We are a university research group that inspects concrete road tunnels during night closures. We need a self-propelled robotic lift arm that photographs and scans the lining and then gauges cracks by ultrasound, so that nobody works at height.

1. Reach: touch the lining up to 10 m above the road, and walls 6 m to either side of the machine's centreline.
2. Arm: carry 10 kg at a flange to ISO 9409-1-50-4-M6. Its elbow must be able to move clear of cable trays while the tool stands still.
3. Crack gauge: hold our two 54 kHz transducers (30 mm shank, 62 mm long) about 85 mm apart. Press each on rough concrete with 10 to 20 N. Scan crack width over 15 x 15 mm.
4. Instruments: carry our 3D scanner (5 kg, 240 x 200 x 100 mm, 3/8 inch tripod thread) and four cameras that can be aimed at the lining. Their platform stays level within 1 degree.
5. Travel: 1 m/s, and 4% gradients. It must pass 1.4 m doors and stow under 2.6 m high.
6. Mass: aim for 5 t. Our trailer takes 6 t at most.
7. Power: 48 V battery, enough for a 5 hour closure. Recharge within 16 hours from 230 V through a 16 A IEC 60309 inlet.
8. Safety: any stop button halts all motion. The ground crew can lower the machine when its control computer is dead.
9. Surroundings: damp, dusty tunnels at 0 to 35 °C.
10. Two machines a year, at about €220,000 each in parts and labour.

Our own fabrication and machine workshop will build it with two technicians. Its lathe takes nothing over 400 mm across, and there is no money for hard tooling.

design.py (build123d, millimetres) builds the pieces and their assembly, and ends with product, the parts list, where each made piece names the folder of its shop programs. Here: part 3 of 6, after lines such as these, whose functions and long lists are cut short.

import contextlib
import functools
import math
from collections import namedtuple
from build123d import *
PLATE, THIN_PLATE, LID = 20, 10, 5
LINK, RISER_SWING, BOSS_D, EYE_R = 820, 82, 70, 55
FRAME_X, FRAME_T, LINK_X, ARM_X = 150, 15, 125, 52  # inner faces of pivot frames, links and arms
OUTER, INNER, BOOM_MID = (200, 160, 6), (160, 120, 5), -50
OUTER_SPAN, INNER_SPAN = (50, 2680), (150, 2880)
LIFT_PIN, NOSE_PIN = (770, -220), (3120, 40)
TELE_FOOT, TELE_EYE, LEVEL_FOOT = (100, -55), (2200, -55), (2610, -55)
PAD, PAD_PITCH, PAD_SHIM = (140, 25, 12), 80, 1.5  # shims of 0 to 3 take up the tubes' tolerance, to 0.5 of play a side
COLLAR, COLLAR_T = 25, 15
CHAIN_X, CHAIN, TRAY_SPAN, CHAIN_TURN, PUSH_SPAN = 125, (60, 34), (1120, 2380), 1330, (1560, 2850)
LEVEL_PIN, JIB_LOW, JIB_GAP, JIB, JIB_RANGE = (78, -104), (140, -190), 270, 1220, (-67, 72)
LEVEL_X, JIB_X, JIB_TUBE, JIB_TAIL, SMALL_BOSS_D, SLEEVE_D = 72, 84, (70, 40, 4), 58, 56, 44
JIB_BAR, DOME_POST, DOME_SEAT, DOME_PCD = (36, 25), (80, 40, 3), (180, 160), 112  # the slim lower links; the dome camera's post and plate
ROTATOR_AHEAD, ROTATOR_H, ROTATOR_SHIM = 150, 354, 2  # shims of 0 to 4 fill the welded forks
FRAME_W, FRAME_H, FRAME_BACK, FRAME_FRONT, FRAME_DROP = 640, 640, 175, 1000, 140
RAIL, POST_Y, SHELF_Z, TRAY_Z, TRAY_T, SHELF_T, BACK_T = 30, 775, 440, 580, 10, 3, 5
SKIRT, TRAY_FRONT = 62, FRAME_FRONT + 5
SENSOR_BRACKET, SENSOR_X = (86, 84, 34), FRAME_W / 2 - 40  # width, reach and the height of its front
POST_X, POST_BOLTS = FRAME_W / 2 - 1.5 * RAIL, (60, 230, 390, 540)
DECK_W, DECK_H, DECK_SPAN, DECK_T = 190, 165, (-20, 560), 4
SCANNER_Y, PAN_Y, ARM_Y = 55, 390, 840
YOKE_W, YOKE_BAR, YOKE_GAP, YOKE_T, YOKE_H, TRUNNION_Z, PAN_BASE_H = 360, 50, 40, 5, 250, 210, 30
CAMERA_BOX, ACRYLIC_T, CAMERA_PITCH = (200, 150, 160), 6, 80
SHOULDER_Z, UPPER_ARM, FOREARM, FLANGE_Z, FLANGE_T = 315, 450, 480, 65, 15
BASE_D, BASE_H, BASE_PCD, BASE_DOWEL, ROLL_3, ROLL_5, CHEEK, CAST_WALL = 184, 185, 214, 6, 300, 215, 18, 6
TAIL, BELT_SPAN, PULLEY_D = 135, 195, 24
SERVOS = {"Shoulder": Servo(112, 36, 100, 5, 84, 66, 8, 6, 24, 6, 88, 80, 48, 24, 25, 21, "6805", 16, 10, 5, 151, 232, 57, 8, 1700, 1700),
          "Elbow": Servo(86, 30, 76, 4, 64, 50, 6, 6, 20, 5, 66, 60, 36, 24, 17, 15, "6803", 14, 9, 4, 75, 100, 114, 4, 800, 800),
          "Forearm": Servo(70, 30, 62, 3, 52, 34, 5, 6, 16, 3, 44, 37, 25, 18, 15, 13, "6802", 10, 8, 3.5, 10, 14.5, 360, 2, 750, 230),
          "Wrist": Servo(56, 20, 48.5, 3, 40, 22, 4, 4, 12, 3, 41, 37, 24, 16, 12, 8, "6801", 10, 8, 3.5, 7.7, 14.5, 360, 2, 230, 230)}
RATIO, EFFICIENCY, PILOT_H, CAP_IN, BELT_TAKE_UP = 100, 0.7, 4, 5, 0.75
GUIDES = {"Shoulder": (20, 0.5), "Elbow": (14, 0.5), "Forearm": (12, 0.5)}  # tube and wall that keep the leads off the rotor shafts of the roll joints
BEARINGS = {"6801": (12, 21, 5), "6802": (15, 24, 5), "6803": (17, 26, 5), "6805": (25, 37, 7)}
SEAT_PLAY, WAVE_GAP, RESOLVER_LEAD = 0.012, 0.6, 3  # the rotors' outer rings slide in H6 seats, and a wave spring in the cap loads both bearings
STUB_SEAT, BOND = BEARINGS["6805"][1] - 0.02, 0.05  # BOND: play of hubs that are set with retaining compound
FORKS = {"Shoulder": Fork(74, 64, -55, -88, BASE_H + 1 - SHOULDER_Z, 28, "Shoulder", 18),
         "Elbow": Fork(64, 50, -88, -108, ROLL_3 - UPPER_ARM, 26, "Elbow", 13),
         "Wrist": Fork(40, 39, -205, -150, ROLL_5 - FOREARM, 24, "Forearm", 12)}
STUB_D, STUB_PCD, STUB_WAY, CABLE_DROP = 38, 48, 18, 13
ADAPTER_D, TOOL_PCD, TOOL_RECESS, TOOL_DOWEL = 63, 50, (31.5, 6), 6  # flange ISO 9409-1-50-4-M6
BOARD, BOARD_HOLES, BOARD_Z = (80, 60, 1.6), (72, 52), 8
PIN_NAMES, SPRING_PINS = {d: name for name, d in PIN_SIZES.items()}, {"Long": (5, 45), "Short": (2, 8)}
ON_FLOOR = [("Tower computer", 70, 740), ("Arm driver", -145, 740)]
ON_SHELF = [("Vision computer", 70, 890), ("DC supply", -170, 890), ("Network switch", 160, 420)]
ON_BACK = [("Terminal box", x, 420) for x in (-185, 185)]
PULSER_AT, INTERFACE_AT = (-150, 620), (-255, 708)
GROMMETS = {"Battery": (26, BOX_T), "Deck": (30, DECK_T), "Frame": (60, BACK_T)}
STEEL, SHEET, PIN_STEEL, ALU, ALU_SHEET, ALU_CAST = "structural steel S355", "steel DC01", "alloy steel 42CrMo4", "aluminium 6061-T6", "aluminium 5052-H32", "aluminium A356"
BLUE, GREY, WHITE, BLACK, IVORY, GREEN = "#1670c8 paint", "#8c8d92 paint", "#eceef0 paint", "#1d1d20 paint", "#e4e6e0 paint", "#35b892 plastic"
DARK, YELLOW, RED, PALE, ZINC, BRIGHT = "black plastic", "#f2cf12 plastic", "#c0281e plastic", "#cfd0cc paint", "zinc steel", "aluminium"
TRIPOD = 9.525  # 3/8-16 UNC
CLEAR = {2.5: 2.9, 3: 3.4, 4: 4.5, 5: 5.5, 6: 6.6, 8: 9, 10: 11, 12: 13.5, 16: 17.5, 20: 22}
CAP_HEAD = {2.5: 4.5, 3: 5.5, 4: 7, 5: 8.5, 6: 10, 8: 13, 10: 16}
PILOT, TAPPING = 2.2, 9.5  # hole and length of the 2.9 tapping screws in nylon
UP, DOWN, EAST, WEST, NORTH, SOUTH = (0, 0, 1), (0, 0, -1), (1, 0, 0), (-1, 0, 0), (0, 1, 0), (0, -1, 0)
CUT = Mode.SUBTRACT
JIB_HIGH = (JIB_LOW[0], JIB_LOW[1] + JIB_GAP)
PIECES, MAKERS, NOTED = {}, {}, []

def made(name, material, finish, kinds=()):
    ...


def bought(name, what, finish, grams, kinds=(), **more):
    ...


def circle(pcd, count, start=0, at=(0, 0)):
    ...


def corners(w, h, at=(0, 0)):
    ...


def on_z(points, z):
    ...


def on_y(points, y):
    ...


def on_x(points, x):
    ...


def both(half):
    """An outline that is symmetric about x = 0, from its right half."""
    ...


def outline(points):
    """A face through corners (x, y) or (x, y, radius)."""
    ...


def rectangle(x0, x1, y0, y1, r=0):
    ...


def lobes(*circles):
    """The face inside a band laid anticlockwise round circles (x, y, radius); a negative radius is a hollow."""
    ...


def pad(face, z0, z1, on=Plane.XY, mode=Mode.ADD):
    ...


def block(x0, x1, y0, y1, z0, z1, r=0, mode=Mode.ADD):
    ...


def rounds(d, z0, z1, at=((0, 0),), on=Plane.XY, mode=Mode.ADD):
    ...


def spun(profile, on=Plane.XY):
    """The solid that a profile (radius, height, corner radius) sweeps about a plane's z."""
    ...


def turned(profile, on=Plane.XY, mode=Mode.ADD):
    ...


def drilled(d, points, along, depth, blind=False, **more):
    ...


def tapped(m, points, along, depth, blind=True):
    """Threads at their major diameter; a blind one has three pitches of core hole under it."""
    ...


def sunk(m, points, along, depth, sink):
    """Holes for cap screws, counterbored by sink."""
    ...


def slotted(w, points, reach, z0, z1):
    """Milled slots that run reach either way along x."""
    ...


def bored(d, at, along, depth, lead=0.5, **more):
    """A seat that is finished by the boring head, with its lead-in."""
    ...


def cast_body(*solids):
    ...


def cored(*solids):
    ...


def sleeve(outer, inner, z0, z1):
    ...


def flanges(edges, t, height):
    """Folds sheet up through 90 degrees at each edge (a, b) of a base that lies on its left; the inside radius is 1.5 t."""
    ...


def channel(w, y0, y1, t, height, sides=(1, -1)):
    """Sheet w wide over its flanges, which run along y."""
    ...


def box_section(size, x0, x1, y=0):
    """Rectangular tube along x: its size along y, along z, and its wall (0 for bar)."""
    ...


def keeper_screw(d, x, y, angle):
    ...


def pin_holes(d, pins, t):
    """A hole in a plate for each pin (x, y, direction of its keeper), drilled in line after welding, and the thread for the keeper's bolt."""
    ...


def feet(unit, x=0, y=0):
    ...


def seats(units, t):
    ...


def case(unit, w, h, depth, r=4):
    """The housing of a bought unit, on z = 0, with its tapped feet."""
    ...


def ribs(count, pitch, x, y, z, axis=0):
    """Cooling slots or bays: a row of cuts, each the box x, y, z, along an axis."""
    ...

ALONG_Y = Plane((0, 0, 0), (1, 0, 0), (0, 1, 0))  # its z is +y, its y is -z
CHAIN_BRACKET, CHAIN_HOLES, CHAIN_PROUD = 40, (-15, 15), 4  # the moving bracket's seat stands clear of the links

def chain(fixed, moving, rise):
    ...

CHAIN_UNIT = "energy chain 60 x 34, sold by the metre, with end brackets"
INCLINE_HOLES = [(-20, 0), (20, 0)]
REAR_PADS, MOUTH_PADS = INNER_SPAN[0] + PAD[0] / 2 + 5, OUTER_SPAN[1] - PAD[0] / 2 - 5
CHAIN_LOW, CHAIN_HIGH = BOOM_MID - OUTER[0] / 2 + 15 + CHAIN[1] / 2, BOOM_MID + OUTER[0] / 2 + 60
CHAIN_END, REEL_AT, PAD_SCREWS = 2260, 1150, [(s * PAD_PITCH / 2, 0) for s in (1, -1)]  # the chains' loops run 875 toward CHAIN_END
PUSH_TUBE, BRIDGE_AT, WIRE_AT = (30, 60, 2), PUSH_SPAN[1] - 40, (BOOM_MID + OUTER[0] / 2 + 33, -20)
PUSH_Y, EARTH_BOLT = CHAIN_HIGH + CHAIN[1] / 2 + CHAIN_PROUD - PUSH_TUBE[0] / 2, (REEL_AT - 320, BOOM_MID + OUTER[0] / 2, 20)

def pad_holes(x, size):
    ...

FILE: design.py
@made("Mouth collar", STEEL, BLUE)
def make_mouth_collar():
    """Stiffens the outer boom under each end of its wear pads."""
    y, z, r = OUTER[0] / 2 + 0.2, OUTER[1] / 2 + 0.2, 2 * OUTER[2]
    with BuildPart() as part:
        block(-y - COLLAR, y + COLLAR, -z - COLLAR, z + COLLAR, 0, COLLAR_T, r + COLLAR)
        block(-y, y, -z, z, 0, COLLAR_T, r, CUT)
    return part.part


@made("Boom cheek", STEEL, BLUE)
def make_boom_cheek():
    with BuildPart() as part:
        pad(lobes((0, 0, 48), (75, -115, 20), (380, -115, 20), (470, 15, 20)), 0, THIN_PLATE)
        rounds(BOSS_D + 0.2, 0, THIN_PLATE, mode=CUT)
        pin_holes(30, [(*TELE_FOOT, 0)], THIN_PLATE)
    return part.part


@made("Boom lug", STEEL, BLUE)
def make_boom_lug():
    top = BOOM_MID - OUTER[0] / 2
    with BuildPart() as part:
        pad(lobes((*LIFT_PIN, 48), (LIFT_PIN[0] + 75, top, 0), (LIFT_PIN[0] - 380, top, 0), (LIFT_PIN[0] - 380, top - 15, 0)), 0, FRAME_T)
        pin_holes(40, [(*LIFT_PIN, 165)], FRAME_T)
    return part.part


@made("Inner boom", STEEL, BLUE)
def make_inner_boom():
    with BuildPart() as part:
        box_section(INNER, *INNER_SPAN, BOOM_MID)
        pad_holes(REAR_PADS, INNER)
        drilled(30, on_z([TELE_EYE, LEVEL_FOOT], INNER[1] / 2), DOWN, INNER[1], flat=True)
        tapped(8, on_z([keeper_screw(30, *p, 180) for p in (TELE_EYE, LEVEL_FOOT)], INNER[1] / 2), DOWN, INNER[2], False)
    return part.part


@made("Wear pad", "acetal (POM)", "white plastic")
def make_wear_pad():
    with BuildPart() as part:
        block(-PAD[0] / 2, PAD[0] / 2, -PAD[1] / 2, PAD[1] / 2, 0, PAD[2], 6)
        tapped(8, on_z(PAD_SCREWS, PAD[2]), DOWN, PAD[2], False)
    return part.part


@made("Pad shim", "stainless steel 304", "stainless steel")
def make_pad_shim():
    with BuildPart() as part:
        block(-PAD[0] / 2, PAD[0] / 2, -PAD[1] / 2, PAD[1] / 2, 0, PAD_SHIM, 6)
        rounds(CLEAR[8], 0, PAD_SHIM, PAD_SCREWS, mode=CUT)
    return part.part


@made("Nose plate", STEEL, BLUE)
def make_nose_plate():
    """About the nose pin."""
    with BuildPart() as part:
        pad(lobes((0, 0, 43), (-380, -30, 10), (-380, -150, 10), (-250, -150, 10), (-95, -105, -55)), 0, THIN_PLATE)
        rounds(SMALL_BOSS_D + 0.2, 0, THIN_PLATE, mode=CUT)
    return part.part


@made("Chain tray", STEEL, "#3a4250 paint")
def make_chain_tray():
    half = (TRAY_SPAN[1] - TRAY_SPAN[0]) / 2
    with BuildPart() as part:
        channel(2 * CHAIN_X - OUTER[1], -half, half, 3, 30)
        rounds(CLEAR[6], 0, 3, [(x, CHAIN_END - CHAIN_BRACKET / 2 - sum(TRAY_SPAN) / 2) for x in CHAIN_HOLES], mode=CUT)
    return part.part


@bought("Boom chain", CHAIN_UNIT, DARK, 2200, material="PA6-GF30")
def make_boom_chain():
    """1500 long, bend radius 114."""
    with BuildPart() as part:
        chain(CHAIN_END - CHAIN_TURN, PUSH_SPAN[0] - CHAIN_TURN, CHAIN_HIGH - CHAIN_LOW)
    return part.part


@made("Push tube", STEEL, BLACK)
def make_push_tube():
    with BuildPart() as part:
        box_section(PUSH_TUBE, *PUSH_SPAN)
    return part.part


@made("Push lug", STEEL, BLACK)
def make_push_lug():
    """On the push tube's rear end; the chain's moving bracket is screwed under it."""
    with BuildPart() as part:
        block(-CHAIN_BRACKET, 60, -25, 25, 0, 6, 6)
        rounds(CLEAR[6], 0, 6, [(-CHAIN_BRACKET / 2, y) for y in CHAIN_HOLES], mode=CUT)
    return part.part

@made("Push bridge", STEEL, BLUE)
def make_push_bridge():
    """Stands across the inner boom, carries both push tubes, and pulls the draw wire."""
    top, foot = PUSH_Y - PUSH_TUBE[0] / 2, BOOM_MID + INNER[0] / 2
    with BuildPart() as part:
        pad(outline(both([(45, foot), (CHAIN_X + 25, top - 14), (CHAIN_X + 25, top)])), 0, THIN_PLATE)
        tapped(6, [(-WIRE_AT[1], WIRE_AT[0], 0)], UP, THIN_PLATE, False)
    return part.part


WIRE_UNIT = "draw-wire encoder 4 m, CAN, 24 V"


@bought("Draw wire", WIRE_UNIT, BRIGHT, 600, material=ALU)
def make_draw_wire():
    with BuildPart() as part:
        block(-28, 28, -30, 30, 0, 6, 5)
        block(-14, 14, -30, 30, 6, 45, 4)
        rounds(10, 14, 30, [(-WIRE_AT[1], WIRE_AT[0] - BOOM_MID - OUTER[0] / 2)], Plane.YZ)
        drilled(CLEAR[5], on_z(INCLINE_HOLES, 6), DOWN, 6)
    return part.part


@bought("Wire anchor", "end fitting for a draw wire, with M6 stud", "stainless steel", 10, material="stainless steel 304", threads=[dict(male=True, d=6, pitch=1, to=[0, 0, -9], **{"from": [0, 0, 0]})])
def make_wire_anchor():
    with BuildPart() as part:
        rounds(6, -9, 22)
        pad(outline(circle(11.5, 6)), 0, 6)
    return part.part


# ======== Leveller and jib
HEAD_BOLTS, JIB_STRAPS, STRAP_W, STRAP_SEAT = corners(64, 180, (ROTATOR_AHEAD, JIB_GAP / 2)), (280, 760), 90, 88
LEVEL_SENSOR, ROTATOR_PAD = (22, -52), LEVEL_X - ROTATOR_SHIM
# The rotator holds the loaded frame however the leveller leans (1150 N m at most): a piston of 105 round a shaft of 70, on a lead of 200, half lost in the splines
ROTATOR_UNIT = "helical hydraulic rotary actuator 180 degrees, 1500 N m at 200 bar, with holding valve and encoder"


@made("Leveller plate", STEEL, BLUE)
def make_leveller_plate():
    with BuildPart() as part:
        pad(lobes((-22, 0, 45), (35, -115, 35), (*JIB_LOW, 42), (*JIB_HIGH, 42)), 0, THIN_PLATE)
        rounds(SMALL_BOSS_D + 0.2, 0, THIN_PLATE, [JIB_LOW, JIB_HIGH], mode=CUT)
        pin_holes(30, [(0, 0, 180), (*LEVEL_PIN, 180)], THIN_PLATE)
        tapped(5, on_z([(LEVEL_SENSOR[0] + x, LEVEL_SENSOR[1]) for x, _ in INCLINE_HOLES], THIN_PLATE), DOWN, THIN_PLATE, False)
    return part.part


@made("Jib tube", STEEL, BLUE)
def make_jib_tube():
    with BuildPart() as part:
        box_section(JIB_TUBE, -JIB_TAIL, JIB + JIB_TAIL)
        drilled(SLEEVE_D, on_z([(0, 0), (JIB, 0)], JIB_TUBE[1] / 2), DOWN, JIB_TUBE[1], flat=True)
        drilled(CLEAR[8], on_z([keeper_screw(30, 0, 0, 180), keeper_screw(30, JIB, 0, 0)], JIB_TUBE[1] / 2), DOWN, JIB_TUBE[2])
    return part.part


@made("Jib link", STEEL, BLUE)
def make_jib_link():
    """A slim bar with an eye at each end, and a tail for the pin's keeper."""
    (h, t), eye, keepers = JIB_BAR, SLEEVE_D / 2 + 13, [keeper_screw(30, 0, 0, 180), keeper_screw(30, JIB, 0, 0)]
    neck = [(110, -h / 2 - 120, -120), (JIB - 110, -h / 2 - 120, -120)]
    with BuildPart() as part:
        pad(lobes((*keepers[0], 15), (0, 0, eye), *neck, (JIB, 0, eye), (*keepers[1], 15), (JIB, 0, eye), *((x, -y, r) for x, y, r in neck[::-1]), (0, 0, eye)), 0, t)
        drilled(SLEEVE_D, on_z([(0, 0), (JIB, 0)], t), DOWN, t, flat=True)
        tapped(8, on_z(keepers, t), DOWN, t, False)
    return part.part


@made("Jib sleeve", STEEL, BLUE)
def make_jib_sleeve():
    r, end = SLEEVE_D / 2 - 0.05, JIB_TUBE[1] / 2
    with BuildPart() as part:
        turned([(15.6, -end), (r - 1, -end), (r, 1 - end), (r, end - 1), (r - 1, end), (15.6, end), (15.1, end - 0.5), (15.1, 0.5 - end)])
    return part.part


@made("Jib strap", STEEL, BLUE)
def make_jib_strap():
    half = JIB_X + JIB_TUBE[1] - 8
    with BuildPart() as part:
        block(-STRAP_W / 2, STRAP_W / 2, -half, half, 0, 6, 5)
        tapped(5, [(x, -STRAP_SEAT, 6) for x, _ in INCLINE_HOLES], DOWN, 6, False)
        seats([("Jib valve", 0, 0)], 6)
    return part.part


JIB_VALVE, JIB_PORTS, JIB_PORT_Z, JIB_COIL_Z, JIB_COIL_PITCH = (76, 136, 76), (-51, -17, 17, 51), 18, 54, 44
JIB_NIPPLE = JIB_VALVE[0] / 2 + 24


@bought("Jib valve", "manifold with three 4/3 proportional cartridge valves, 200 bar, six coils 24 V 1.2 A, hand overrides and eight G1/4 ports, for jib, rotator and level trim", BLACK, 4200, material=ALU)
def make_jib_valve():
    """The cartridges lie forward along the jib, each with two coils; four hose nipples stand in each end face."""
    face, cartridges = JIB_VALVE[0] / 2, [(k * JIB_COIL_PITCH, JIB_COIL_Z) for k in (-1, 0, 1)]
    with BuildPart() as part:
        case("Jib valve", *JIB_VALVE)
        for d, x0, x1 in ((22, 0, 104), (36, 8, 44), (36, 48, 84), (12, 104, 112)):
            rounds(d, face + x0, face + x1, cartridges, Plane.YZ)
        for y in JIB_PORTS:
            pad(outline(circle(22, 6, at=(y, JIB_PORT_Z))), -JIB_NIPPLE, -face, Plane.YZ)
            pad(outline(circle(22, 6, at=(y, JIB_PORT_Z))), face, JIB_NIPPLE, Plane.YZ)
    return part.part


@made("Camera post", STEEL, BLACK)
def make_camera_post():
    with BuildPart() as part:
        box_section(DOME_POST, 0, 170)
    return part.part


@made("Camera seat", STEEL, BLACK)
def make_camera_seat():
    with BuildPart() as part:
        block(-DOME_SEAT[0] / 2, DOME_SEAT[0] / 2, -DOME_SEAT[1] / 2, DOME_SEAT[1] / 2, 0, 4, 3)
        rounds(CLEAR[5], 0, 4, circle(DOME_PCD, 3), mode=CUT)
        rounds(16, 0, 4, [(-45, 0)], mode=CUT)
    return part.part


@bought("Dome camera", "pan-tilt dome network camera, PoE 13 W", "#e8e4d8 plastic", 900, material="PC")
def make_dome_camera():
    with BuildPart() as part:
        turned([(0, 0), (70, 0), (68, 68, 12), (48, 70), (48, 118, 46), (0, 118)])
        tapped(5, on_z(circle(DOME_PCD, 3), 0), UP, 11)
    return part.part


@made("Head plate", STEEL, BLUE)
def make_head_plate():
    """About the jib's lower front pin."""
    with BuildPart() as part:
        pad(lobes((0, 0, 40), (ROTATOR_AHEAD + 35, 40, 15), (ROTATOR_AHEAD + 35, JIB_GAP - 40, 15), (0, JIB_GAP, 40)), 0, THIN_PLATE)
        rounds(SMALL_BOSS_D + 0.2, 0, THIN_PLATE, [(0, 0), (0, JIB_GAP)], mode=CUT)
        rounds(CLEAR[12], 0, THIN_PLATE, HEAD_BOLTS, mode=CUT)
    return part.part


@bought("Rotator body", ROTATOR_UNIT, BLUE, 15000, material=STEEL)
def make_rotator_body():
    with BuildPart() as part:
        rounds(124, 20 - ROTATOR_H / 2, ROTATOR_H / 2 - 20)
        for z in (-90, 90):
            block(-ROTATOR_PAD, ROTATOR_PAD, -48, 48, z - 20, z + 20)
        rounds(70.1, -ROTATOR_H / 2, ROTATOR_H / 2, mode=CUT)
        for s in (1, -1):
            tapped(12, on_x(corners(64, 180), s * ROTATOR_PAD), (-s, 0, 0), 20)
    return part.part


@bought("Rotator shaft", ROTATOR_UNIT, "steel", 10000, material=STEEL)
def make_rotator_shaft():
    end = ROTATOR_H / 2
    with BuildPart() as part:
        turned([(0, -end), (52, -end), (52, 19.8 - end), (35, 19.8 - end), (35, end - 19.8), (52, end - 19.8), (52, end), (0, end)])
        for s in (1, -1):
            tapped(10, on_z(circle(76, 4, 45), s * end), (0, 0, -s), 19.8, False)
    return part.part


@made("Body shim", STEEL, ZINC)
def make_body_shim():
    with BuildPart() as part:
        block(ROTATOR_AHEAD - 48, ROTATOR_AHEAD + 48, JIB_GAP / 2 - 108, JIB_GAP / 2 + 108, 0, ROTATOR_SHIM, 10)
        rounds(CLEAR[12], 0, ROTATOR_SHIM, HEAD_BOLTS, mode=CUT)
    return part.part


@made("Shaft shim", STEEL, ZINC)
def make_shaft_shim():
    with BuildPart() as part:
        rounds(104, 0, ROTATOR_SHIM)
        rounds(CLEAR[10], 0, ROTATOR_SHIM, circle(76, 4, 45), mode=CUT)
    return part.part


# ======== Equipment frame: y forward from the rotator's axis, z up from its underside
EAR_Z = (FRAME_DROP + (JIB_GAP - ROTATOR_H) / 2 - ROTATOR_SHIM - THIN_PLATE, FRAME_DROP + (JIB_GAP + ROTATOR_H) / 2 + ROTATOR_SHIM)
FRAME_REAR, GLAND_Y, RIB_Z, RIB_T = FRAME_BACK + BACK_T, FRAME_BACK - 14, (110, 600), 6
POSTS = [(x, y) for y in (FRAME_REAR + RAIL / 2, POST_Y) for x in (-POST_X, POST_X)]
ON_PLATES = {"Floor": ON_FLOOR, "Shelf": ON_SHELF}
DECK_WAY, BACK_WAYS = (0, 150), [(-160, 230), (160, 230)]
PULSER_BOX, PULSER_EARS, PULSER_WAYS, PAN_BOLTS, PAN_SINK = (104, 70, 26), [(-60, 0), (60, 0)], {"supply": (-22, 1), "data": (0, 1), "sender": (-4, -1), "receiver": (22, -1)}, circle(146, 4, 45), 15


@made("Frame back", STEEL, BLACK)
def make_frame_back():
    with BuildPart() as part:
        block(-FRAME_W / 2, FRAME_W / 2, 45, FRAME_H, 0, BACK_T, 10)
        rounds(CLEAR[10], 0, BACK_T, [(x, z) for x in (-POST_X, POST_X) for z in POST_BOLTS], mode=CUT)
        rounds(GROMMETS["Frame"][0], 0, BACK_T, BACK_WAYS, mode=CUT)
        seats(ON_BACK, BACK_T)
    return part.part


@made("Frame ear", STEEL, BLACK)
def make_frame_ear():
    with BuildPart() as part:
        pad(lobes((0, 0, 58), (75, FRAME_BACK, 0), (-75, FRAME_BACK, 0)), 0, THIN_PLATE)
        rounds(CLEAR[10], 0, THIN_PLATE, circle(76, 4, 45), mode=CUT)
    return part.part


@made("rib", STEEL, BLACK, RIBS := {"Level": FRAME_W - 16, "Upright": RIB_Z[1] - RIB_Z[0] - RIB_T})
def make_rib(kind):
    with BuildPart() as part:
        block(-RIBS[kind] / 2, RIBS[kind] / 2, -35, 0, 0, RIB_T)
    return part.part


@made("Frame post", ALU, BRIGHT)
def make_frame_post():
    with BuildPart() as part:
        box_section((RAIL, RAIL, 0), 0, TRAY_Z)
        tapped(10, [(z, -RAIL / 2, 0) for z in POST_BOLTS], NORTH, RAIL, False)
        tapped(8, [(TRAY_Z, 0, 0)], WEST, 19)
    return part.part


@made("rail", ALU, BRIGHT, RAILS := {"Side": (FRAME_REAR, FRAME_FRONT), "Cross": (RAIL - FRAME_W / 2, FRAME_W / 2 - RAIL)})
def make_rail(kind):
    """The side rails are solid bar; the cross rails are tube, and butt between them."""
    with BuildPart() as part:
        box_section((RAIL, RAIL, 0 if kind == "Side" else 3), *RAILS[kind])
    return part.part


@made("plate", ALU_SHEET, BRIGHT, ON_PLATES)
def make_plate(kind):
    with BuildPart() as part:
        block(8 - FRAME_W / 2, FRAME_W / 2 - 8, FRAME_REAR + RAIL + 8, FRAME_FRONT - 8, 0, SHELF_T, 5)
        for x, y in POSTS[2:]:
            block(x - RAIL / 2 - 1, x + RAIL / 2 + 1, y - RAIL / 2 - 1, y + RAIL / 2 + 1, 0, SHELF_T, mode=CUT)
        seats(ON_PLATES[kind], SHELF_T)
        if kind == "Shelf":
            seats([("Tool interface", *INTERFACE_AT)], SHELF_T)
            rounds(70, 0, SHELF_T, [(0, 480)], mode=CUT)
            tapped(4, [(PULSER_AT[0] + x, PULSER_AT[1], SHELF_T) for x, _ in PULSER_EARS], DOWN, SHELF_T, False)
    return part.part


@made("Arm tray", ALU_SHEET, BLACK)
def make_arm_tray():
    """Drawn upside down: a deep skirt is folded along its front and both sides."""
    x, y0, y1 = FRAME_W / 2 - 2.5 * TRAY_T, FRAME_REAR + 1, TRAY_FRONT - 2.5 * TRAY_T
    with BuildPart() as part:
        block(-x, x, y0, y1, 0, TRAY_T)
        flanges([((x - 1, y1), (1 - x, y1)), ((x, y0), (x, y1 - 1)), ((-x, y1 - 1), (-x, y0))], TRAY_T, SKIRT)
        drilled(CLEAR[8], on_z(POSTS, 0), UP, TRAY_T)
        rounds(70, 0, TRAY_T, [(0, 480), (-200, 660)], mode=CUT)
        tapped(10, on_z(circle(BASE_PCD, 4, 45, (0, ARM_Y)), 0), UP, TRAY_T, False)
        drilled(BASE_DOWEL, on_z(circle(BASE_PCD, 2, 90, (0, ARM_Y)), 0), UP, TRAY_T, ream=True)
    return part.part


@made("Sensor bracket", ALU_SHEET, BRIGHT)
def make_sensor_bracket():
    """Stands out from the shelf's front corner; x runs forward from its middle."""
    w, reach, h = SENSOR_BRACKET
    with BuildPart() as part:
        channel(reach, -w / 2, w / 2, SHELF_T, h, (1,))
        seats([("Shelf scanner", 0, 0)], SHELF_T)
    return part.part


@bought("Shelf scanner", "compact 2D laser scanner 24 V 3 W, 270 degrees, Ethernet, that guards the frame's front", DARK, 160, material="PC")
def make_shelf_scanner():
    with BuildPart() as part:
        turned([(0, 0), (34, 0), (34, 12), (30, 14), (30, 34), (27, 36), (25, 56), (28, 57), (28, 64, 4), (0, 64)])
        tapped(4, on_z(feet("Shelf scanner"), 0), UP, 9)
    return part.part


@made("Camera deck", ALU_SHEET, BLACK)
def make_camera_deck():
    """Drawn upside down: z runs from its top face to the tray."""
    with BuildPart() as part:
        channel(DECK_W, *DECK_SPAN, DECK_T, DECK_H)
        pad(outline([(DECK_SPAN[0], 45), (FRAME_REAR + 12, 105), (FRAME_REAR + 12, DECK_H), (DECK_SPAN[0], DECK_H)]), -DECK_W, DECK_W, Plane.YZ, CUT)
        rounds(100, 0, DECK_T, [(0, PAN_Y)], mode=CUT)
        rounds(CLEAR[10], 0, DECK_T, [(0, SCANNER_Y)], mode=CUT)
        rounds(GROMMETS["Deck"][0], 0, DECK_T, [DECK_WAY], mode=CUT)
        tapped(5, [(x, y + PAN_Y, 0) for x, y in PAN_BOLTS], UP, DECK_T, False)
    return part.part


@bought("Tower computer", "arm control computer 230 V 250 W", "#d9d5c6 paint", 9000, material=SHEET)
def make_tower_computer():
    with BuildPart() as part:
        case("Tower computer", 185, 420, 395)
        ribs(2, 46, (-73, 73), (206, 210), (320, 358), 2)
        block(-51, 51, 207, 210, 268, 290, mode=CUT)
        rounds(6, 207, 210, [(12 * i, -212 - 12 * j) for i in range(-6, 7) for j in range(4)], ALONG_Y, CUT)
        rounds(120, 206, 210, [(0, -95)], ALONG_Y, CUT)
        rounds(9, 202, 206, [p for ring in (1, 2, 3) for p in circle(32 * ring, 8 * ring, at=(0, -95))], ALONG_Y, CUT)
        rounds(18, 204, 210, [(x, -175) for x in (-62, 62)], ALONG_Y, CUT)
    return part.part


@bought("Arm driver", "seven-axis servo driver 230 V 1.5 kW with brake outputs, safe torque off, and resolver inputs whose turn counters are kept by a battery", "#d9d5c6 paint", 18000, material=SHEET)
def make_arm_driver():
    with BuildPart() as part:
        case("Arm driver", 200, 400, 385)
        block(-70, 20, 196, 200, 255, 285, mode=CUT)
        block(-80, -50, 200, 212, 325, 365, 3)
        block(-100, 100, 199, 200, 304, 305, mode=CUT)
        rounds(7, 200, 202, corners(180, 265, (0, -152)), ALONG_Y)
        rounds(38, 200, 235, [(-50, -60), (10, -60)], ALONG_Y)
        ribs(8, 14, (-70, 70), (197, 200), (160, 166), 2)
    return part.part


@bought("Vision computer", "fanless vision computer 24 V 60 W with four PoE ports and RS-485", "#e6e6e2 paint", 2500, material=ALU)
def make_vision_computer():
    with BuildPart() as part:
        case("Vision computer", 240, 180, 62, 14)
        ribs(5, 38, (-12, 12), (82, 90), (22, 36))
        for x, y in corners(216, 156):  # corner bumpers
            block(x - 15, x + 15, y - 15, y + 15, 10, 65, 12)
    return part.part


@bought("DC supply", "DC supply 230 V to 24 V 15 A, 19 V 3 A and 12 V 8 A, with stepper and servo drivers that have a two-channel safe torque off", "#6c6f6a paint", 3500, material=SHEET)
def make_dc_supply():
    with BuildPart() as part:
        case("DC supply", 160, 190, 74)
        block(-60, -15, 95, 101, 14, 60)
        rounds(12, 95, 107, [(x, -36) for x in (15, 38, 61)], ALONG_Y)
    return part.part


@bought("Tool interface", "Ethernet sensor interface 24 V 15 W: 8 switch inputs, charge amplifier input, USB host with 5 V 1 A, relay output, and terminals that pass PoE and two steppers through", "#55606c paint", 450, material=ALU)
def make_tool_interface():
    with BuildPart() as part:
        case("Tool interface", 80, 90, 70)
    return part.part


@bought("Terminal box", "flat terminal box IP65 140 x 200 x 29", PALE, 700, material="PC")
def make_terminal_box():
    with BuildPart() as part:
        case("Terminal box", 136, 196, 25, 8)
        block(-70, 70, -100, 100, 25, 29, 10)
        rounds(20, -118, -98, [(x, -14) for x in (-35, 0, 35)], ALONG_Y)
    return part.part


@made("Pulser board", "FR4", "green")
def make_pulser_board():
    with BuildPart() as part:
        block(-BOARD[0] / 2, BOARD[0] / 2, -BOARD[1] / 2, BOARD[1] / 2, 0, BOARD[2])
        rounds(3.2, 0, BOARD[2], corners(*BOARD_HOLES), mode=CUT)
    return part.part


@made("Pulser box", "PA12", "#2f8f3a plastic")
def make_pulser_box():
    w, d, h = PULSER_BOX
    with BuildPart() as part:
        block(-w / 2, w / 2, -d / 2, d / 2, 0, h, 5)
        pad(lobes(*[(*p, 7) for p in PULSER_EARS]), 0, 4)
        block(9 - w / 2, w / 2 - 9, 3 - d / 2, d / 2 - 3, 3, h, 2, CUT)
        rounds(8, 3, BOARD_Z, corners(*BOARD_HOLES))
        for x, way in PULSER_WAYS.values():  # room for the plugs
            block(x - 7, x + 7, *sorted((0, way * d)), BOARD_Z + 1, BOARD_Z + 9, mode=CUT)
        rounds(CLEAR[4], 0, 4, PULSER_EARS, mode=CUT)
        drilled(PILOT, on_z(corners(*BOARD_HOLES), BOARD_Z), DOWN, BOARD_Z)
        drilled(PILOT, on_z(corners(w - 9, d - 20), h), DOWN, 12)
    return part.part


@made("Pulser lid", "PA12", "#d9822b plastic")
def make_pulser_lid():
    w, d, _ = PULSER_BOX
    with BuildPart() as part:
        block(-w / 2, w / 2, -d / 2, d / 2, 0, 3, 5)
        rounds(CLEAR[3], 0, 3, corners(w - 9, d - 20), mode=CUT)
    return part.part


@bought("Profile scanner", "3D laser scanner 240 x 100 x 200, 19 V 40 W, 3/8 inch tripod thread", "#3d3f44 paint", 5000, material=ALU)
def make_profile_scanner():
    with BuildPart() as part:
        rounds(90, 0, 14)
        pad(outline(both([(112, -14, 8), (122, -110, 300), (112, -205, 14), (32, -205, 5), (32, -105, 8)])), -50, 50, ALONG_Y)
        rounds(52, -32, 5, [(0, 155)], Plane.YZ)
        block(118, 125, -36, 36, 95, 175, mode=CUT)
        block(-125, -114, -36, 36, 40, 175, mode=CUT)  # battery door
        ribs(2, 84, (-125, 125), (-0.5, 0.5), (204, 205), 1)  # seams between the shell and its rims
        for s in (1, -1):
            ribs(2, 100, sorted((s * 42, s * 104)), (-1, 1), (30, 190), 1)
        tapped(TRIPOD, [(0, 0, 0)], UP, 16)  # tripod thread
    return part.part


# ---- Camera head: x is the way it looks, y the tilt axis
SERVO_UNIT = "geared servo actuator 24 V 2 A, 100:1, 12 N m, with brake and absolute encoder"
YOKE_ARM = (YOKE_W - YOKE_BAR) / 2
YOKE_SCREWS = [*corners(76, 28, (0, YOKE_BAR / 2))[:4], *(p for s in (1, -1) for p in corners(32, 50, (s * YOKE_ARM, TRUNNION_Z)))]
SHELVES, TRUNNION_HOLES, TILT_HOLES = (-95, -23, 49), circle(16, 4, 45), [(0, -25), (0, 25)]
TETHER_AT = (0, SHELVES[1] - 7)  # the wire that ties the camera box to its yoke runs under the middle shelf
FOOT_SINK = 40  # the yoke's foot is counterbored for its two screws
ON_CAMERA_SHELF = [("Camera", 10, s * CAMERA_PITCH / 2) for s in (1, -1)]


@made("Pan base", ALU, BRIGHT)
def make_pan_base():
    with BuildPart() as part:
        turned([(31, 0), (85, 0), (85, PAN_BASE_H - 1), (84, PAN_BASE_H), (31, PAN_BASE_H)])
        sunk(5, on_z(PAN_BOLTS, PAN_BASE_H), DOWN, PAN_BASE_H, PAN_SINK)
        tapped(4, on_z(circle(82, 4), 0), UP, 13)
    return part.part


@bought("Pan servo", SERVO_UNIT, BLACK, 1100, material=ALU)
def make_pan_servo():
    with BuildPart() as part:
        turned([(0, -95), (33, -95), (33, -6), (48, -6), (48, 0), (30.05, 0), (30.05, -12), (0, -12)])
        drilled(CLEAR[4], on_z(circle(82, 4), 0), DOWN, 6)
    return part.part


@bought("Pan output", SERVO_UNIT, "steel", 400, material=STEEL)
def make_pan_output():
    with BuildPart() as part:
        rounds(60, -11.8, PAN_BASE_H + 2)
        tapped(6, on_z(circle(44, 2, 90), PAN_BASE_H + 2), DOWN, 14)
    return part.part


@made("Pan hub", ALU, BRIGHT)
def make_pan_hub():
    with BuildPart() as part:
        turned([(0, 0), (60, 0), (60, THIN_PLATE - 1), (59, THIN_PLATE), (0, THIN_PLATE)])
        drilled(CLEAR[6], on_z(circle(44, 2, 90), THIN_PLATE), DOWN, THIN_PLATE)
    return part.part


@made("Yoke frame", ALU, BRIGHT)
def make_yoke_frame():
    with BuildPart() as part:
        pad(outline(both([(YOKE_W / 2, 0, 70), (YOKE_W / 2, YOKE_H, 3), (YOKE_W / 2 - YOKE_BAR, YOKE_H, 3), (YOKE_W / 2 - YOKE_BAR, YOKE_BAR, 28)])), 0, YOKE_T)
        drilled(CLEAR[4], on_z(YOKE_SCREWS, YOKE_T), DOWN, YOKE_T)
    return part.part


@made("Yoke foot", ALU, BRIGHT)
def make_yoke_foot():
    with BuildPart() as part:
        block(-YOKE_GAP / 2, YOKE_GAP / 2, -50, 50, 0, YOKE_BAR)
        sunk(6, on_z(circle(44, 2, 90), YOKE_BAR), DOWN, YOKE_BAR, FOOT_SINK)
        for s in (1, -1):
            tapped(4, on_x(YOKE_SCREWS[:4], s * YOKE_GAP / 2), (-s, 0, 0), 10)
    return part.part


@made("Trunnion block", ALU, BRIGHT)
def make_trunnion_block():
    with BuildPart() as part:
        block(-YOKE_GAP / 2, YOKE_GAP / 2, -YOKE_BAR / 2, YOKE_BAR / 2, -40, 40)
        drilled(24, [(0, YOKE_BAR / 2, 0)], SOUTH, YOKE_BAR, ream=True)
        tapped(4, on_y(TILT_HOLES, -YOKE_BAR / 2), NORTH, 10)
        for s in (1, -1):
            tapped(4, on_x(corners(32, 50), s * YOKE_GAP / 2), (-s, 0, 0), 10)
    return part.part


TRUNNION_L = (YOKE_W - CAMERA_BOX[0]) / 2


@bought("Tilt servo", SERVO_UNIT, BLACK, 600, material=ALU)
def make_tilt_servo():
    with BuildPart() as part:
        block(-20, 20, -32, 32, 0, 6, 6)
        block(-20, 20, -20, 20, 6, 52, 8)
        rounds(24, 0, 8, mode=CUT)
        drilled(CLEAR[4], on_z(TILT_HOLES, 6), DOWN, 6)
    return part.part


@bought("Tilt output", SERVO_UNIT, "steel", 280, material=STEEL)
def make_tilt_output():
    with BuildPart() as part:
        rounds(23.9, -TRUNNION_L, 7.8)
        tapped(4, on_z(TRUNNION_HOLES, -TRUNNION_L), UP, 9)
    return part.part


@made("Trunnion", "stainless steel 303", "stainless steel")
def make_trunnion():
    r = 12 - 0.025
    with BuildPart() as part:
        turned([(0, -TRUNNION_L), (r - 0.5, -TRUNNION_L), (r, 0.5 - TRUNNION_L), (r, 1.5), (r - 0.5, 2), (0, 2)])
        tapped(4, on_z(TRUNNION_HOLES, -TRUNNION_L), UP, 9)
        tapped(8, [(0, 0, 2)], DOWN, 15)
    return part.part


@bought("Star knob", "star knob 40 with M8 stud", DARK, 40, material="PA6", threads=[dict(male=True, d=8, pitch=1.25, to=[0, 0, -12], **{"from": [0, 0, 0]})])
def make_star_knob():
    with BuildPart() as part:
        turned([(0, -12), (4, -12), (4, 0), (14, 0), (9, 16), (20, 18), (20, 30, 4), (0, 30)])
        rounds(12, 16, 30, circle(44, 6), mode=CUT)
    return part.part


@made("Camera box side", "acrylic", "clear")
def make_camera_box_side():
    with BuildPart() as part:
        block(-CAMERA_BOX[2] / 2, CAMERA_BOX[2] / 2, SHELVES[0], SHELVES[0] + CAMERA_BOX[1], 0, ACRYLIC_T)
        drilled(CLEAR[4], on_z(TRUNNION_HOLES, ACRYLIC_T), DOWN, ACRYLIC_T)
        rounds(6, 0, ACRYLIC_T, [TETHER_AT], mode=CUT)
    return part.part


@made("Camera shelf", "acrylic", "clear")
def make_camera_shelf():
    half = CAMERA_BOX[0] / 2 - ACRYLIC_T
    with BuildPart() as part:
        block(-CAMERA_BOX[2] / 2, CAMERA_BOX[2] / 2, -half, half, 0, ACRYLIC_T)
        seats([*ON_CAMERA_SHELF, ("Lamp", 0, 0)], ACRYLIC_T)
    return part.part


@bought("Camera", "9.1 megapixel GigE camera 44 x 29 x 58, PoE 4 W, with C-mount lens", "#232326 paint", 380, material=ALU)
def make_camera():
    with BuildPart() as part:
        case("Camera", 36, 40, 13, 2)
        block(-29, 29, -22, 22, 13, 42, 2)
        turned([(0, 29), (15, 29), (15, 38), (21, 40), (21, 70), (24, 72), (24, 102), (20, 102), (19, 98), (0, 98)], Plane.YZ.shift_origin((0, 0, 27.5)))
    return part.part


@bought("Lamp", "LED panel 240 x 190, 672 LEDs, 12 V 45 W", "#d8d8d4 plastic", 750, material="ABS")
def make_lamp():
    with BuildPart() as part:
        case("Lamp", 26, 56, 22)
        pad(rectangle(-120, 120, 20, 205, 10), -17, 17, Plane.YZ)
        pad(rectangle(-108, 108, 32, 193, 4), 14, 17, Plane.YZ, CUT)
        ribs(13, 15, (12.5, 14), (-1, 1), (32, 193), 1)  # between the strips of LEDs
    return part.part


# ======== Servo joints: z = 0 between motor and reducer, the output toward +z
def levels(size):
    """Thickness of the end walls, and z of the stator's top, of the cap's inner and outer face, of the brake's and of the resolver's back."""
    s = SERVOS[size]
    wall = BEARINGS[s.bearing][2] + 2
    cap = -wall - s.stack - 6
    return wall, -wall - 3, cap, cap - wall, cap - wall - s.brake, cap - wall - s.brake - s.resolver


def brake_screws(size):
    return circle(SERVOS[size].stator - 7, 2)


def lead_radius(size):
    return (SERVOS[size].stator - SERVOS[size].lead - 3) / 2


def lead_way(size, z, depth):
    """The hole through resolver, brake and cap for the joint's cable."""
    drilled(SERVOS[size].lead + 1, [(0, lead_radius(size), z)], UP, depth)


def cap_pin(size):
    """Where the spring pin that clocks and locks the cap enters the case."""
    return 0, -SERVOS[size].case / 2, levels(size)[2] - CAP_IN / 2


def disc_d(size):
    return SERVOS[size].stator - 2 * SERVOS[size].lead - 6


def output_holes(size):
    s = SERVOS[size]
    return circle(s.out_pcd, s.out_n, 180 / s.out_n * (s.out_n == 4))


def output_dowel(size):
    """One dowel clocks an output; a pilot, or the bearing in the other cheek, centres it."""
    return [(0, SERVOS[size].out_pcd / 2)]


def reducer_name(size):
    s = SERVOS[size]
    return f"strain wave reducer {s.d}, {RATIO}:1, {s.rated} N m, {s.peak} N m peak, hollow, with sealed crossed roller bearing"


def motor_name(size):
    s = SERVOS[size]
    return f"frameless brushless servo motor {s.stator} x {s.stack}, {s.rated / RATIO / EFFICIENCY:.2f} N m, {s.peak / RATIO / EFFICIENCY:.2f} N m peak at {s.amps} A"


def share(part, of="motor_grams"):
    return lambda size: round(getattr(SERVOS[size], of) * part)


@bought("circular spline", reducer_name, "steel", share(0.48, "gear_grams"), SERVOS, material=STEEL)
def make_circular_spline(size):
    s = SERVOS[size]
    with BuildPart() as part:
        sleeve(s.d - 0.04, s.out_d + 0.1, 0, s.h - 1)
        sunk(s.m, on_z(circle(s.pcd, 6), s.h - 1), DOWN, s.h - 1, s.m + 0.5)
    return part.part


@bought("flexspline", reducer_name, "steel", share(0.38, "gear_grams"), SERVOS, material=STEEL)
def make_flexspline(size):
    s = SERVOS[size]
    with BuildPart() as part:
        r, recess = s.out_d / 2, s.pilot / 2
        turned([(r - 3, 0.5), (r, 0.5), (r, s.h - 0.8), (r - 0.8, s.h), (recess + 0.4, s.h), (recess, s.h - 0.4), (recess, s.h - PILOT_H), (s.way / 2, s.h - PILOT_H), (s.way / 2, 10.5), (r - 3, 10.5)])
        tapped(s.out_m, on_z(output_holes(size), s.h), DOWN, s.h - 10.5, False)
        drilled(s.dowel, on_z(circle(s.out_pcd, 2, 90), s.h), DOWN, 2 * s.dowel)
    return part.part


@bought("wave generator", reducer_name, "steel", share(0.14, "gear_grams"), SERVOS, material=STEEL)
def make_wave_generator(size):
    with BuildPart() as part:
        sleeve(SERVOS[size].out_d - 6.2, SERVOS[size].shaft - 0.03, 1, 9)
    return part.part


@bought("stator", motor_name, "copper", share(0.42), SERVOS, material="copper")
def make_stator(size):
    s, top = SERVOS[size], levels(size)[1]
    with BuildPart() as part:
        sleeve(s.stator, s.gap, top - s.stack, top)
    return part.part


@bought("rotor", motor_name, "nickel", share(0.16), SERVOS, material=STEEL)
def make_rotor(size):
    s, top = SERVOS[size], levels(size)[1]
    with BuildPart() as part:
        sleeve(s.gap - 0.8, s.shaft + 2, top - s.stack, top)
    return part.part


@bought("brake", lambda size: f"power-off brake {SERVOS[size].case - 2}, 24 V", "blackened steel", share(0.22), SERVOS, material=STEEL)
def make_brake(size):
    s, (*_, top, back, _) = SERVOS[size], levels(size)
    with BuildPart() as part:
        sleeve(s.case - 2, s.shaft + 4.4, back, top)
        rounds(disc_d(size) + 1, top - 4, top, mode=CUT)
        drilled(CLEAR[3], on_z(brake_screws(size), back), UP, s.brake)
        lead_way(size, back, s.brake)
    return part.part


@bought("brake disc", lambda size: f"power-off brake {SERVOS[size].case - 2}, 24 V", "steel", share(0.04), SERVOS, material=STEEL)
def make_brake_disc(size):
    s, (*_, top, back, _) = SERVOS[size], levels(size)
    with BuildPart() as part:
        rounds(disc_d(size), top - 3.8, top - 0.5)
        sleeve(s.shaft + 4, s.shaft - 0.03, back + 1, top - 0.5)
    return part.part


@bought("resolver", lambda size: f"frameless resolver {SERVOS[size].case - 4}, 7 V", "#b8862f paint", share(0.09), SERVOS, material=STEEL)
def make_resolver(size):
    s, (*_, top, back) = SERVOS[size], levels(size)
    with BuildPart() as part:
        sleeve(s.case - 4, s.shaft + 8.6, back, top)
        drilled(CLEAR[3], on_z(brake_screws(size), back), UP, s.resolver)
        lead_way(size, back, s.resolver)
    return part.part


@bought("resolver rotor", lambda size: f"frameless resolver {SERVOS[size].case - 4}, 7 V", "steel", lambda size: SERVOS[size].shaft, SERVOS, material=STEEL)
def make_resolver_rotor(size):
    s, (*_, top, back) = SERVOS[size], levels(size)
    with BuildPart() as part:
        sleeve(s.shaft + 8, s.shaft + BOND, back + 0.5, top - 0.5)
    return part.part


@made("motor case", ALU, BRIGHT, SERVOS)
def make_motor_case(size):
    s, (wall, top, cap, *_) = SERVOS[size], levels(size)
    seat, bore, rim = (BEARINGS[s.bearing][1] + SEAT_PLAY) / 2, s.stator / 2 + 0.02, s.d / 2 - 0.03
    with BuildPart() as part:
        turned([(seat - 1.5, 0), (rim, 0), (rim, 0.5 - wall), (rim - 0.5, -wall), (s.case / 2, -wall), (s.case / 2, cap - CAP_IN), (bore + 0.3, cap - CAP_IN), (bore, cap - CAP_IN + 0.3), (bore, top), (bore - 2, top),
                (bore - 2, -wall), (seat + 0.3, -wall), (seat, 0.3 - wall), (seat, -2), (seat - 1.5, -2)])
        if size == "Wrist":
            slotted(CLEAR[s.m], circle(s.pcd, 6), BELT_TAKE_UP, -wall, 0)  # the motor slides to tension the belt
        else:
            drilled(CLEAR[s.m], on_z(circle(s.pcd, 6), 0), DOWN, wall)
        drilled(SPRING_PINS["Short"][0], [cap_pin(size)], NORTH, s.case / 2 - bore + 0.2)
    return part.part


@made("motor cap", ALU, BRIGHT, SERVOS)
def make_motor_cap(size):
    s, (wall, _, cap, back, *_) = SERVOS[size], levels(size)
    seat, spigot, floor = (BEARINGS[s.bearing][1] + SEAT_PLAY) / 2, s.stator / 2 + 0.04, back + 2 - WAVE_GAP
    with BuildPart() as part:
        turned([(seat - 1.5, back), (s.case / 2, back), (s.case / 2, cap - CAP_IN), (spigot, cap - CAP_IN), (spigot, cap - 0.3), (spigot - 0.3, cap), (seat + 0.3, cap), (seat, cap - 0.3), (seat, floor), (seat - 1.5, floor)])
        tapped(3, on_z(brake_screws(size), back), UP, wall, False)
        lead_way(size, back, wall)
        drilled(SPRING_PINS["Short"][0], [(0, -spigot, cap_pin(size)[2])], NORTH, SPRING_PINS["Short"][1] + spigot - s.case / 2 + 0.3, True)
    return part.part


@made("rotor shaft", "steel C45", "steel", SERVOS)
def make_rotor_shaft(size):
    s, (wall, _, cap, *_, end) = SERVOS[size], levels(size)
    r, hub = s.shaft / 2 + 0.005, s.shaft / 2 + 0.98
    with BuildPart() as part:
        turned([(s.way / 2, end), (r - 0.4, end), (r, end + 0.4), (r, cap), (hub, cap), (hub, -wall), (r, -wall), (r, 9.6), (r - 0.4, 10), (s.way / 2, 10)])
    return part.part


@made("pilot", "stainless steel 303", "stainless steel", GUIDES)
def make_pilot(size):
    """Centres a fork on its roll joint's output, at z = 0, and holds the guide tube."""
    r, bore = SERVOS[size].pilot / 2 - 0.015, GUIDES[size][0] / 2 + BOND
    with BuildPart() as part:
        turned([(bore + 0.3, -PILOT_H), (r - 0.5, -PILOT_H), (r, 0.5 - PILOT_H), (r, PILOT_H - 0.5), (r - 0.5, PILOT_H), (bore + 0.3, PILOT_H), (bore, PILOT_H - 0.3), (bore, 0.3 - PILOT_H)])
    return part.part


@made("guide tube", "stainless steel 304", "stainless steel", GUIDES)
def make_guide_tube(size):
    """Turns with the output, at a hundredth of the rotor's speed."""
    (d, wall), span = GUIDES[size], (levels(size)[-1] - SERVOS[size].h - 3, PILOT_H)
    with BuildPart() as part:
        NOTED.append(dict(kind="tube", d=d, wall=wall, span=span))
        sleeve(d, d - 2 * wall, *span)
    return part.part


# ---- The wrist's pitch reducer is driven by a belt from a motor in the forearm
INPUT_T, INPUT_SCREWS, PULLEY_SPAN = 7, circle(63, 4, 45), (1, 9)


@made("Input plate", ALU, BRIGHT)
def make_input_plate():
    s, (_, d, w) = SERVOS["Wrist"], BEARINGS["6801"]
    with BuildPart() as part:
        turned([(d / 2 - 1.5, -INPUT_T), (35.5, -INPUT_T), (35.5, 0), (d / 2 + 0.3, 0), (d / 2 - 0.006, -0.3), (d / 2 - 0.006, -w), (d / 2 - 1.5, -w)])
        tapped(s.m, on_z(circle(s.pcd, 6), 0), DOWN, INPUT_T, False)
        drilled(CLEAR[3], on_z(INPUT_SCREWS, 0), DOWN, INPUT_T)
    return part.part


@made("Input shaft", "steel C45", "steel")
def make_input_shaft():
    r, end = SERVOS["Wrist"].shaft / 2 + 0.005, -INPUT_T - 10
    with BuildPart() as part:
        turned([(0, end), (r - 0.4, end), (r, end + 0.4), (r, 0), (r + 1, 0), (r + 1, 1), (r, 1), (r, 9.6), (r - 0.4, 10), (0, 10)])
    return part.part

@bought("Pulley", "flanged toothed pulley GT2, 38 teeth, bore 12, tapped M3", BRIGHT, 10, material=ALU)
def make_pulley():
    (z0, z1), r, bore = PULLEY_SPAN, PULLEY_D / 2, (SERVOS["Wrist"].shaft + BOND) / 2
    with BuildPart() as part:
        turned([(bore, z0), (r + 2, z0), (r + 2, z0 + 0.5), (r, z0 + 0.8), (r, z1 - 0.8), (r + 2, z1 - 0.5), (r + 2, z1), (bore, z1)])
        tapped(3, [(r, 0, (z0 + z1) / 2)], WEST, r - bore + 0.5, False)
    return part.part


@bought("Belt", "toothed belt GT2 x 6, 466 long", "black rubber", 5, material="rubber CR")
def make_belt():
    with BuildPart() as part:
        for r, mode in ((PULLEY_D / 2 + 1.3, Mode.ADD), (PULLEY_D / 2, CUT)):
            pad(lobes((0, 0, r), (BELT_SPAN, 0, r)), PULLEY_SPAN[0] + 1, PULLEY_SPAN[1] - 1, mode=mode)
    return part.part


# ======== Arm links: sand castings, parted on x = 0
def seat_depth(size):
    return SERVOS[size].h + levels(size)[0] - 1


def throat(size, end):
    """Corners of the cored room under a servo's seat in an end face at z = end, up to that face."""
    s = SERVOS[size]
    r = s.case / 2 + (1.5 if s.m > 3 else 0.75)
    return [(r, end - seat_depth(size) - 3 * s.m - 6), (r, end), (0, end)]


def servo_seat(size, on):
    """The counterbore and threads that take a servo joint, in the end face on."""
    s = SERVOS[size]
    bored(s.d, tuple(on.origin), tuple(-on.z_dir), seat_depth(size))
    tapped(s.m, [on.from_local_coords((*p, -seat_depth(size))) for p in circle(s.pcd, 6)], -on.z_dir, 3 * s.m)


def barrel(size):
    """The cross barrel that holds a pitch joint: its outer body and its room."""
    end, r = FORKS[size].half - 1, SERVOS[size].d / 2 + CAST_WALL
    neck = throat(size, end)
    return (spun([(0, -end), (r, -end), (r, end), (0, end)], ALONG_Y),
            spun([(0, -end), (15, -end), (15, 12 - end), (r - CAST_WALL, 12 - end, 5), (r - CAST_WALL, neck[0][1] - 4, 3), *neck], ALONG_Y))


def barrel_seats(size):
    end = FORKS[size].half - 1
    servo_seat(size, ALONG_Y.offset(end))
    bored(STUB_SEAT, (0, -end, 0), NORTH, 8)


PLUG_Z, PLUG_Y, PLUG_R, PLUG_HOLES, FOOT_H = 58, 122, 32, [(-24, 0), (24, 0)], 10


@made("Arm base", ALU_CAST, IVORY)
def make_arm_base():
    r, neck = BASE_D / 2, throat("Shoulder", BASE_H)
    with BuildPart() as part:
        cast_body(spun([(0, 0), (BASE_PCD / 2 + 12, 0), (BASE_PCD / 2 + 12, FOOT_H + 1), (r, FOOT_H + 7, 4), (r, BASE_H), (0, BASE_H)]),
                  spun([(0, 0), (PLUG_R + 3, 0), (PLUG_R, PLUG_Y), (0, PLUG_Y)], ALONG_Y.shift_origin((0, 0, PLUG_Z))))
        cored(spun([(0, 0), (r - CAST_WALL - 2, 0), (r - CAST_WALL - 2, neck[0][1] - 3, 12), *neck]))
        servo_seat("Shoulder", Plane.XY.offset(BASE_H))
        drilled(CLEAR[10], on_z(circle(BASE_PCD, 4, 45), FOOT_H + 7), DOWN, FOOT_H + 7)
        drilled(19, on_z(circle(BASE_PCD, 4, 45), FOOT_H + 7), DOWN, 7, True, flat=True)
        drilled(BASE_DOWEL, on_z(circle(BASE_PCD, 2), 0), UP, FOOT_H + 7, ream=True)
        drilled(24, [(0, PLUG_Y, PLUG_Z)], SOUTH, 42)
        tapped(4, [(x, PLUG_Y, PLUG_Z) for x, _ in PLUG_HOLES], SOUTH, 10)
    return part.part


@bought("Arm plug", "keyed circular connector, 85 poles, 250 V, 21 of them for 8 A, with receptacle", "#33363a paint", 350, material=ALU)
def make_arm_plug():
    with BuildPart() as part:
        block(-31, 31, -24, 24, 0, 5, 5)
        turned([(0, 5), (17, 5), (17, 22), (20, 22), (20, 48), (16, 50), (16, 85), (12, 100), (0, 100)])
        drilled(CLEAR[4], on_z(PLUG_HOLES, 5), DOWN, 5)
    return part.part


ROOTS = {"Shoulder": [(BASE_D / 2, 0), (BASE_D / 2, 14, 3), (66, 18, 8), (58, 57)], "Elbow": [(56, 0), (56, 14, 6), (44, 41)], "Wrist": [(42, 0), (42, 14, 6), (34, 50)]}
LASER_HOLES, LASER_Z = [(-18, 0), (18, 0)], -163
CLAMP_HOLES = corners(150, 60)
ROOT_GRIP = {"Shoulder": 20, "Elbow": 19, "Wrist": 9}


def cheek_outline(size, inset=0):
    """In the plane across y, where y is -z."""
    f = FORKS[size]
    return lobes((0, 0, f.r - inset), (0, -f.low, f.r - inset))


def cover_screws(size):
    f = FORKS[size]
    return corners(2 * f.r - 13, 70 if size == "Wrist" else -f.low - 14, (0, f.low / 2 - 4))


def fork_root(size):
    f = FORKS[size]
    return spun([(0, f.root), *((p[0], p[1] + f.root, *p[2:]) for p in ROOTS[size]), (0, f.root + ROOTS[size][-1][1])])


@made("fork", ALU_CAST, IVORY, FORKS)
def make_fork(size):
    """About its pitch axis; it stands on the output of the roll joint below."""
    f, s, below, out = FORKS[size], SERVOS[size], SERVOS[FORKS[size].below], FORKS[size].half + CHEEK
    with BuildPart() as part:
        pad(cheek_outline(size), -out, out, ALONG_Y)
        add(fork_root(size))
        pad(rectangle(-f.half, f.half, f.floor, 100, 10 * (size == "Wrist")), -100, 100, Plane.YZ, CUT)
        bored(STUB_D, (0, -out, 0), NORTH, CHEEK)
        tapped(4, on_y(circle(STUB_PCD, 3, 90), -out), NORTH, 11)
        for way in (1, -1):
            tapped(3, on_y(cover_screws(size), way * out), (0, -way, 0), 8)
        drilled(CLEAR[below.out_m], on_z(output_holes(f.below), f.root), UP, ROOT_GRIP[size])
        if size == "Shoulder":
            drilled(CLEAR[5], on_z(CLAMP_HOLES, f.root), UP, 18)  # screw it to the mill's table, as it is too wide for the vise
        drilled(below.dowel, on_z(output_dowel(f.below), f.root), UP, 2 * below.dowel + 1, True, ream=True)
        bored(below.pilot, (0, 0, f.root), UP, PILOT_H + 0.5)
        if size == "Wrist":
            drilled(below.pilot - 2, [(0, 0, f.root)], UP, ROOT_GRIP[size])
            drilled(44, [(0, 0, f.floor)], DOWN, f.floor - f.root - ROOT_GRIP[size], True, flat=True)
            drilled(s.case + 2 * BELT_TAKE_UP, [(0, out, -BELT_SPAN)], SOUTH, 2 * out, flat=True)
            tapped(s.m, on_y(circle(s.pcd, 6, 90, (0, -BELT_SPAN)), out), SOUTH, 11)
            bored(s.d, (0, out, 0), SOUTH, CHEEK)
            tapped(3, on_y(INPUT_SCREWS, out), SOUTH, 11)
            tapped(3, [(-f.r, y, LASER_Z) for y, _ in LASER_HOLES], EAST, 11)
        else:
            drilled(CAP_HEAD[s.out_m] + 1, on_z(output_holes(size), f.floor), DOWN, f.floor - f.root - ROOT_GRIP[size], True, flat=True)
            drilled(below.pilot - 2, [(0, 0, f.root)], UP, f.floor - f.root - 3, True, flat=True)  # cable way
            drilled(f.way, [(0, -out, f.floor - CABLE_DROP)], NORTH, out - 4)
            drilled(CLEAR[s.out_m], on_y(output_holes(size), out), SOUTH, CHEEK)
            drilled(s.dowel, on_y(output_dowel(size), out), SOUTH, CHEEK, ream=True)
    return part.part


@made("cap", "PA12", GREEN, FORKS)
def make_cap(size):
    """The green cover on a fork's cheek; its y is the fork's -z."""
    h, wall = FORKS[size].cover, 2.5
    radius = h - (13 if size == "Wrist" else 6)

    def dome(inset):
        solid = Solid.extrude(cheek_outline(size, inset), (0, 0, h - inset))
        return solid.fillet(radius - inset, solid.faces().sort_by(Axis.Z)[-1].edges())
    screws = [(x, -z) for x, z in cover_screws(size)]
    with BuildPart() as part:
        add(dome(0))
        add(dome(wall), mode=CUT)
        rounds(10, 0, h, screws)
        add(dome(0), mode=Mode.INTERSECT)
        rounds(CLEAR[3], 0, 6, screws, mode=CUT)
        rounds(6.5, 6, h, screws, mode=CUT)
    return part.part


@made("Pivot stub", "steel C45", ZINC)
def make_pivot_stub():
    """Carries the idle side of a pitch joint; the cables pass through it."""
    r, (bore, _, w) = STUB_D / 2 - 0.02, BEARINGS["6805"]
    with BuildPart() as part:
        turned([(STUB_WAY / 2, -CHEEK - 2 - w), (bore / 2 - 0.5, -CHEEK - 2 - w), (bore / 2 + 0.006, -CHEEK - 1.5 - w), (bore / 2 + 0.006, -CHEEK - 2), (14, -CHEEK - 2), (14, -CHEEK), (r - 0.5, -CHEEK),
                (r, 0.5 - CHEEK), (r, 0), (29, 0), (29, 4), (STUB_WAY / 2 + 1, 4), (STUB_WAY / 2, 3)])
        drilled(CLEAR[4], on_z(circle(STUB_PCD, 3, 90), 4), DOWN, 4)
    return part.part


@made("Upper arm", ALU_CAST, IVORY)
def make_upper_arm():
    end, (shell, room) = ROLL_3 - 1, barrel("Shoulder")
    with BuildPart() as part:
        cast_body(shell, spun([(0, 0), (50, 0), (50, 64), (55, 66, 2), (55, 77, 2), (46, 80, 4), (42, 165, 500), (49, 245, 120), (56, 272, 20), (56, end), (0, end)]))
        cored(room, spun([(0, 0), (20, 0), (20, 62), (39, 84, 8), (36.5, 165, 400), (41, 238, 3), *throat("Elbow", end)]))
        barrel_seats("Shoulder")
        servo_seat("Elbow", Plane.XY.offset(end))
    return part.part


@made("Forearm", ALU_CAST, IVORY)
def make_forearm():
    end, (shell, room) = ROLL_5 - 1, barrel("Elbow")
    with BuildPart() as part:
        cast_body(shell, spun([(0, 0), (38, 0), (38, 48, 40), (29, 80, 80), (29, 135, 150), (42, 186, 30), (42, end), (0, end)]))
        cored(room, spun([(0, 0), (15, 0), (15, 50), (23, 68, 10), (23, 135, 60), (27, 160, 2), *throat("Forearm", end)]))
        barrel_seats("Elbow")
        servo_seat("Forearm", Plane.XY.offset(end))
    return part.part


TOOL_BOLTS = circle(TOOL_PCD, 4, 45)
WRIST_BACK, WRIST_R, WRIST_HUB, WRIST_FLOOR, TAIL_SCREW, TAIL_SEAT = -40, 33, (1 - FORKS["Wrist"].half, FORKS["Wrist"].half - 2), 30, -33, 24


@made("Wrist body", ALU_CAST, IVORY)
def make_wrist_body():
    end, r = FLANGE_Z - 1, throat("Wrist", 0)[0][0]
    with BuildPart() as part:
        cast_body(spun([(0, WRIST_BACK), (WRIST_R - 3, WRIST_BACK), (WRIST_R, -10, 60), (WRIST_R, end), (0, end)]), spun([(0, WRIST_HUB[0]), (25, WRIST_HUB[0]), (25, WRIST_HUB[1]), (0, WRIST_HUB[1])], ALONG_Y))
        cored(spun([(0, WRIST_BACK), (r, WRIST_BACK), (r, end), (0, end)]))
        servo_seat("Wrist", Plane.XY.offset(end))
        drilled(30.5, [(0, WRIST_HUB[0], 0)], NORTH, WRIST_FLOOR - WRIST_HUB[0], True, flat=True)
        bored(STUB_SEAT, (0, WRIST_HUB[0], 0), NORTH, 8)
        drilled(CLEAR[4], on_y(output_holes("Wrist"), WRIST_HUB[1]), SOUTH, WRIST_HUB[1] - WRIST_FLOOR)
        drilled(SERVOS["Wrist"].dowel, on_y(output_dowel("Wrist"), WRIST_HUB[1]), SOUTH, WRIST_HUB[1] - WRIST_FLOOR, ream=True)
        for s in (1, -1):
            drilled(CLEAR[3], [(s * 31, 0, TAIL_SCREW)], (-s, 0, 0), 11)
            drilled(6.5, [(s * 31, 0, TAIL_SCREW)], (-s, 0, 0), 31 - TAIL_SEAT, True, flat=True)
    return part.part


@made("Wrist tail", "PA12", "#e4e6e0 plastic")
def make_wrist_tail():
    """Covers the cable loop of the last joint."""
    r, spigot = WRIST_R - 3, throat("Wrist", 0)[0][0] - 0.3
    with BuildPart() as part:
        add(spun([(0, -TAIL), (r - 1, -TAIL, 10), (r, WRIST_BACK), (spigot, WRIST_BACK), (spigot, WRIST_BACK + 14), (14, WRIST_BACK + 14), (14, WRIST_BACK - 3), (r - 3, WRIST_BACK - 8), (r - 4, 3 - TAIL, 7), (0, 3 - TAIL)]))
        for s in (1, -1):
            drilled(PILOT, [(s * spigot, 0, TAIL_SCREW)], (-s, 0, 0), 7.5)
    return part.part
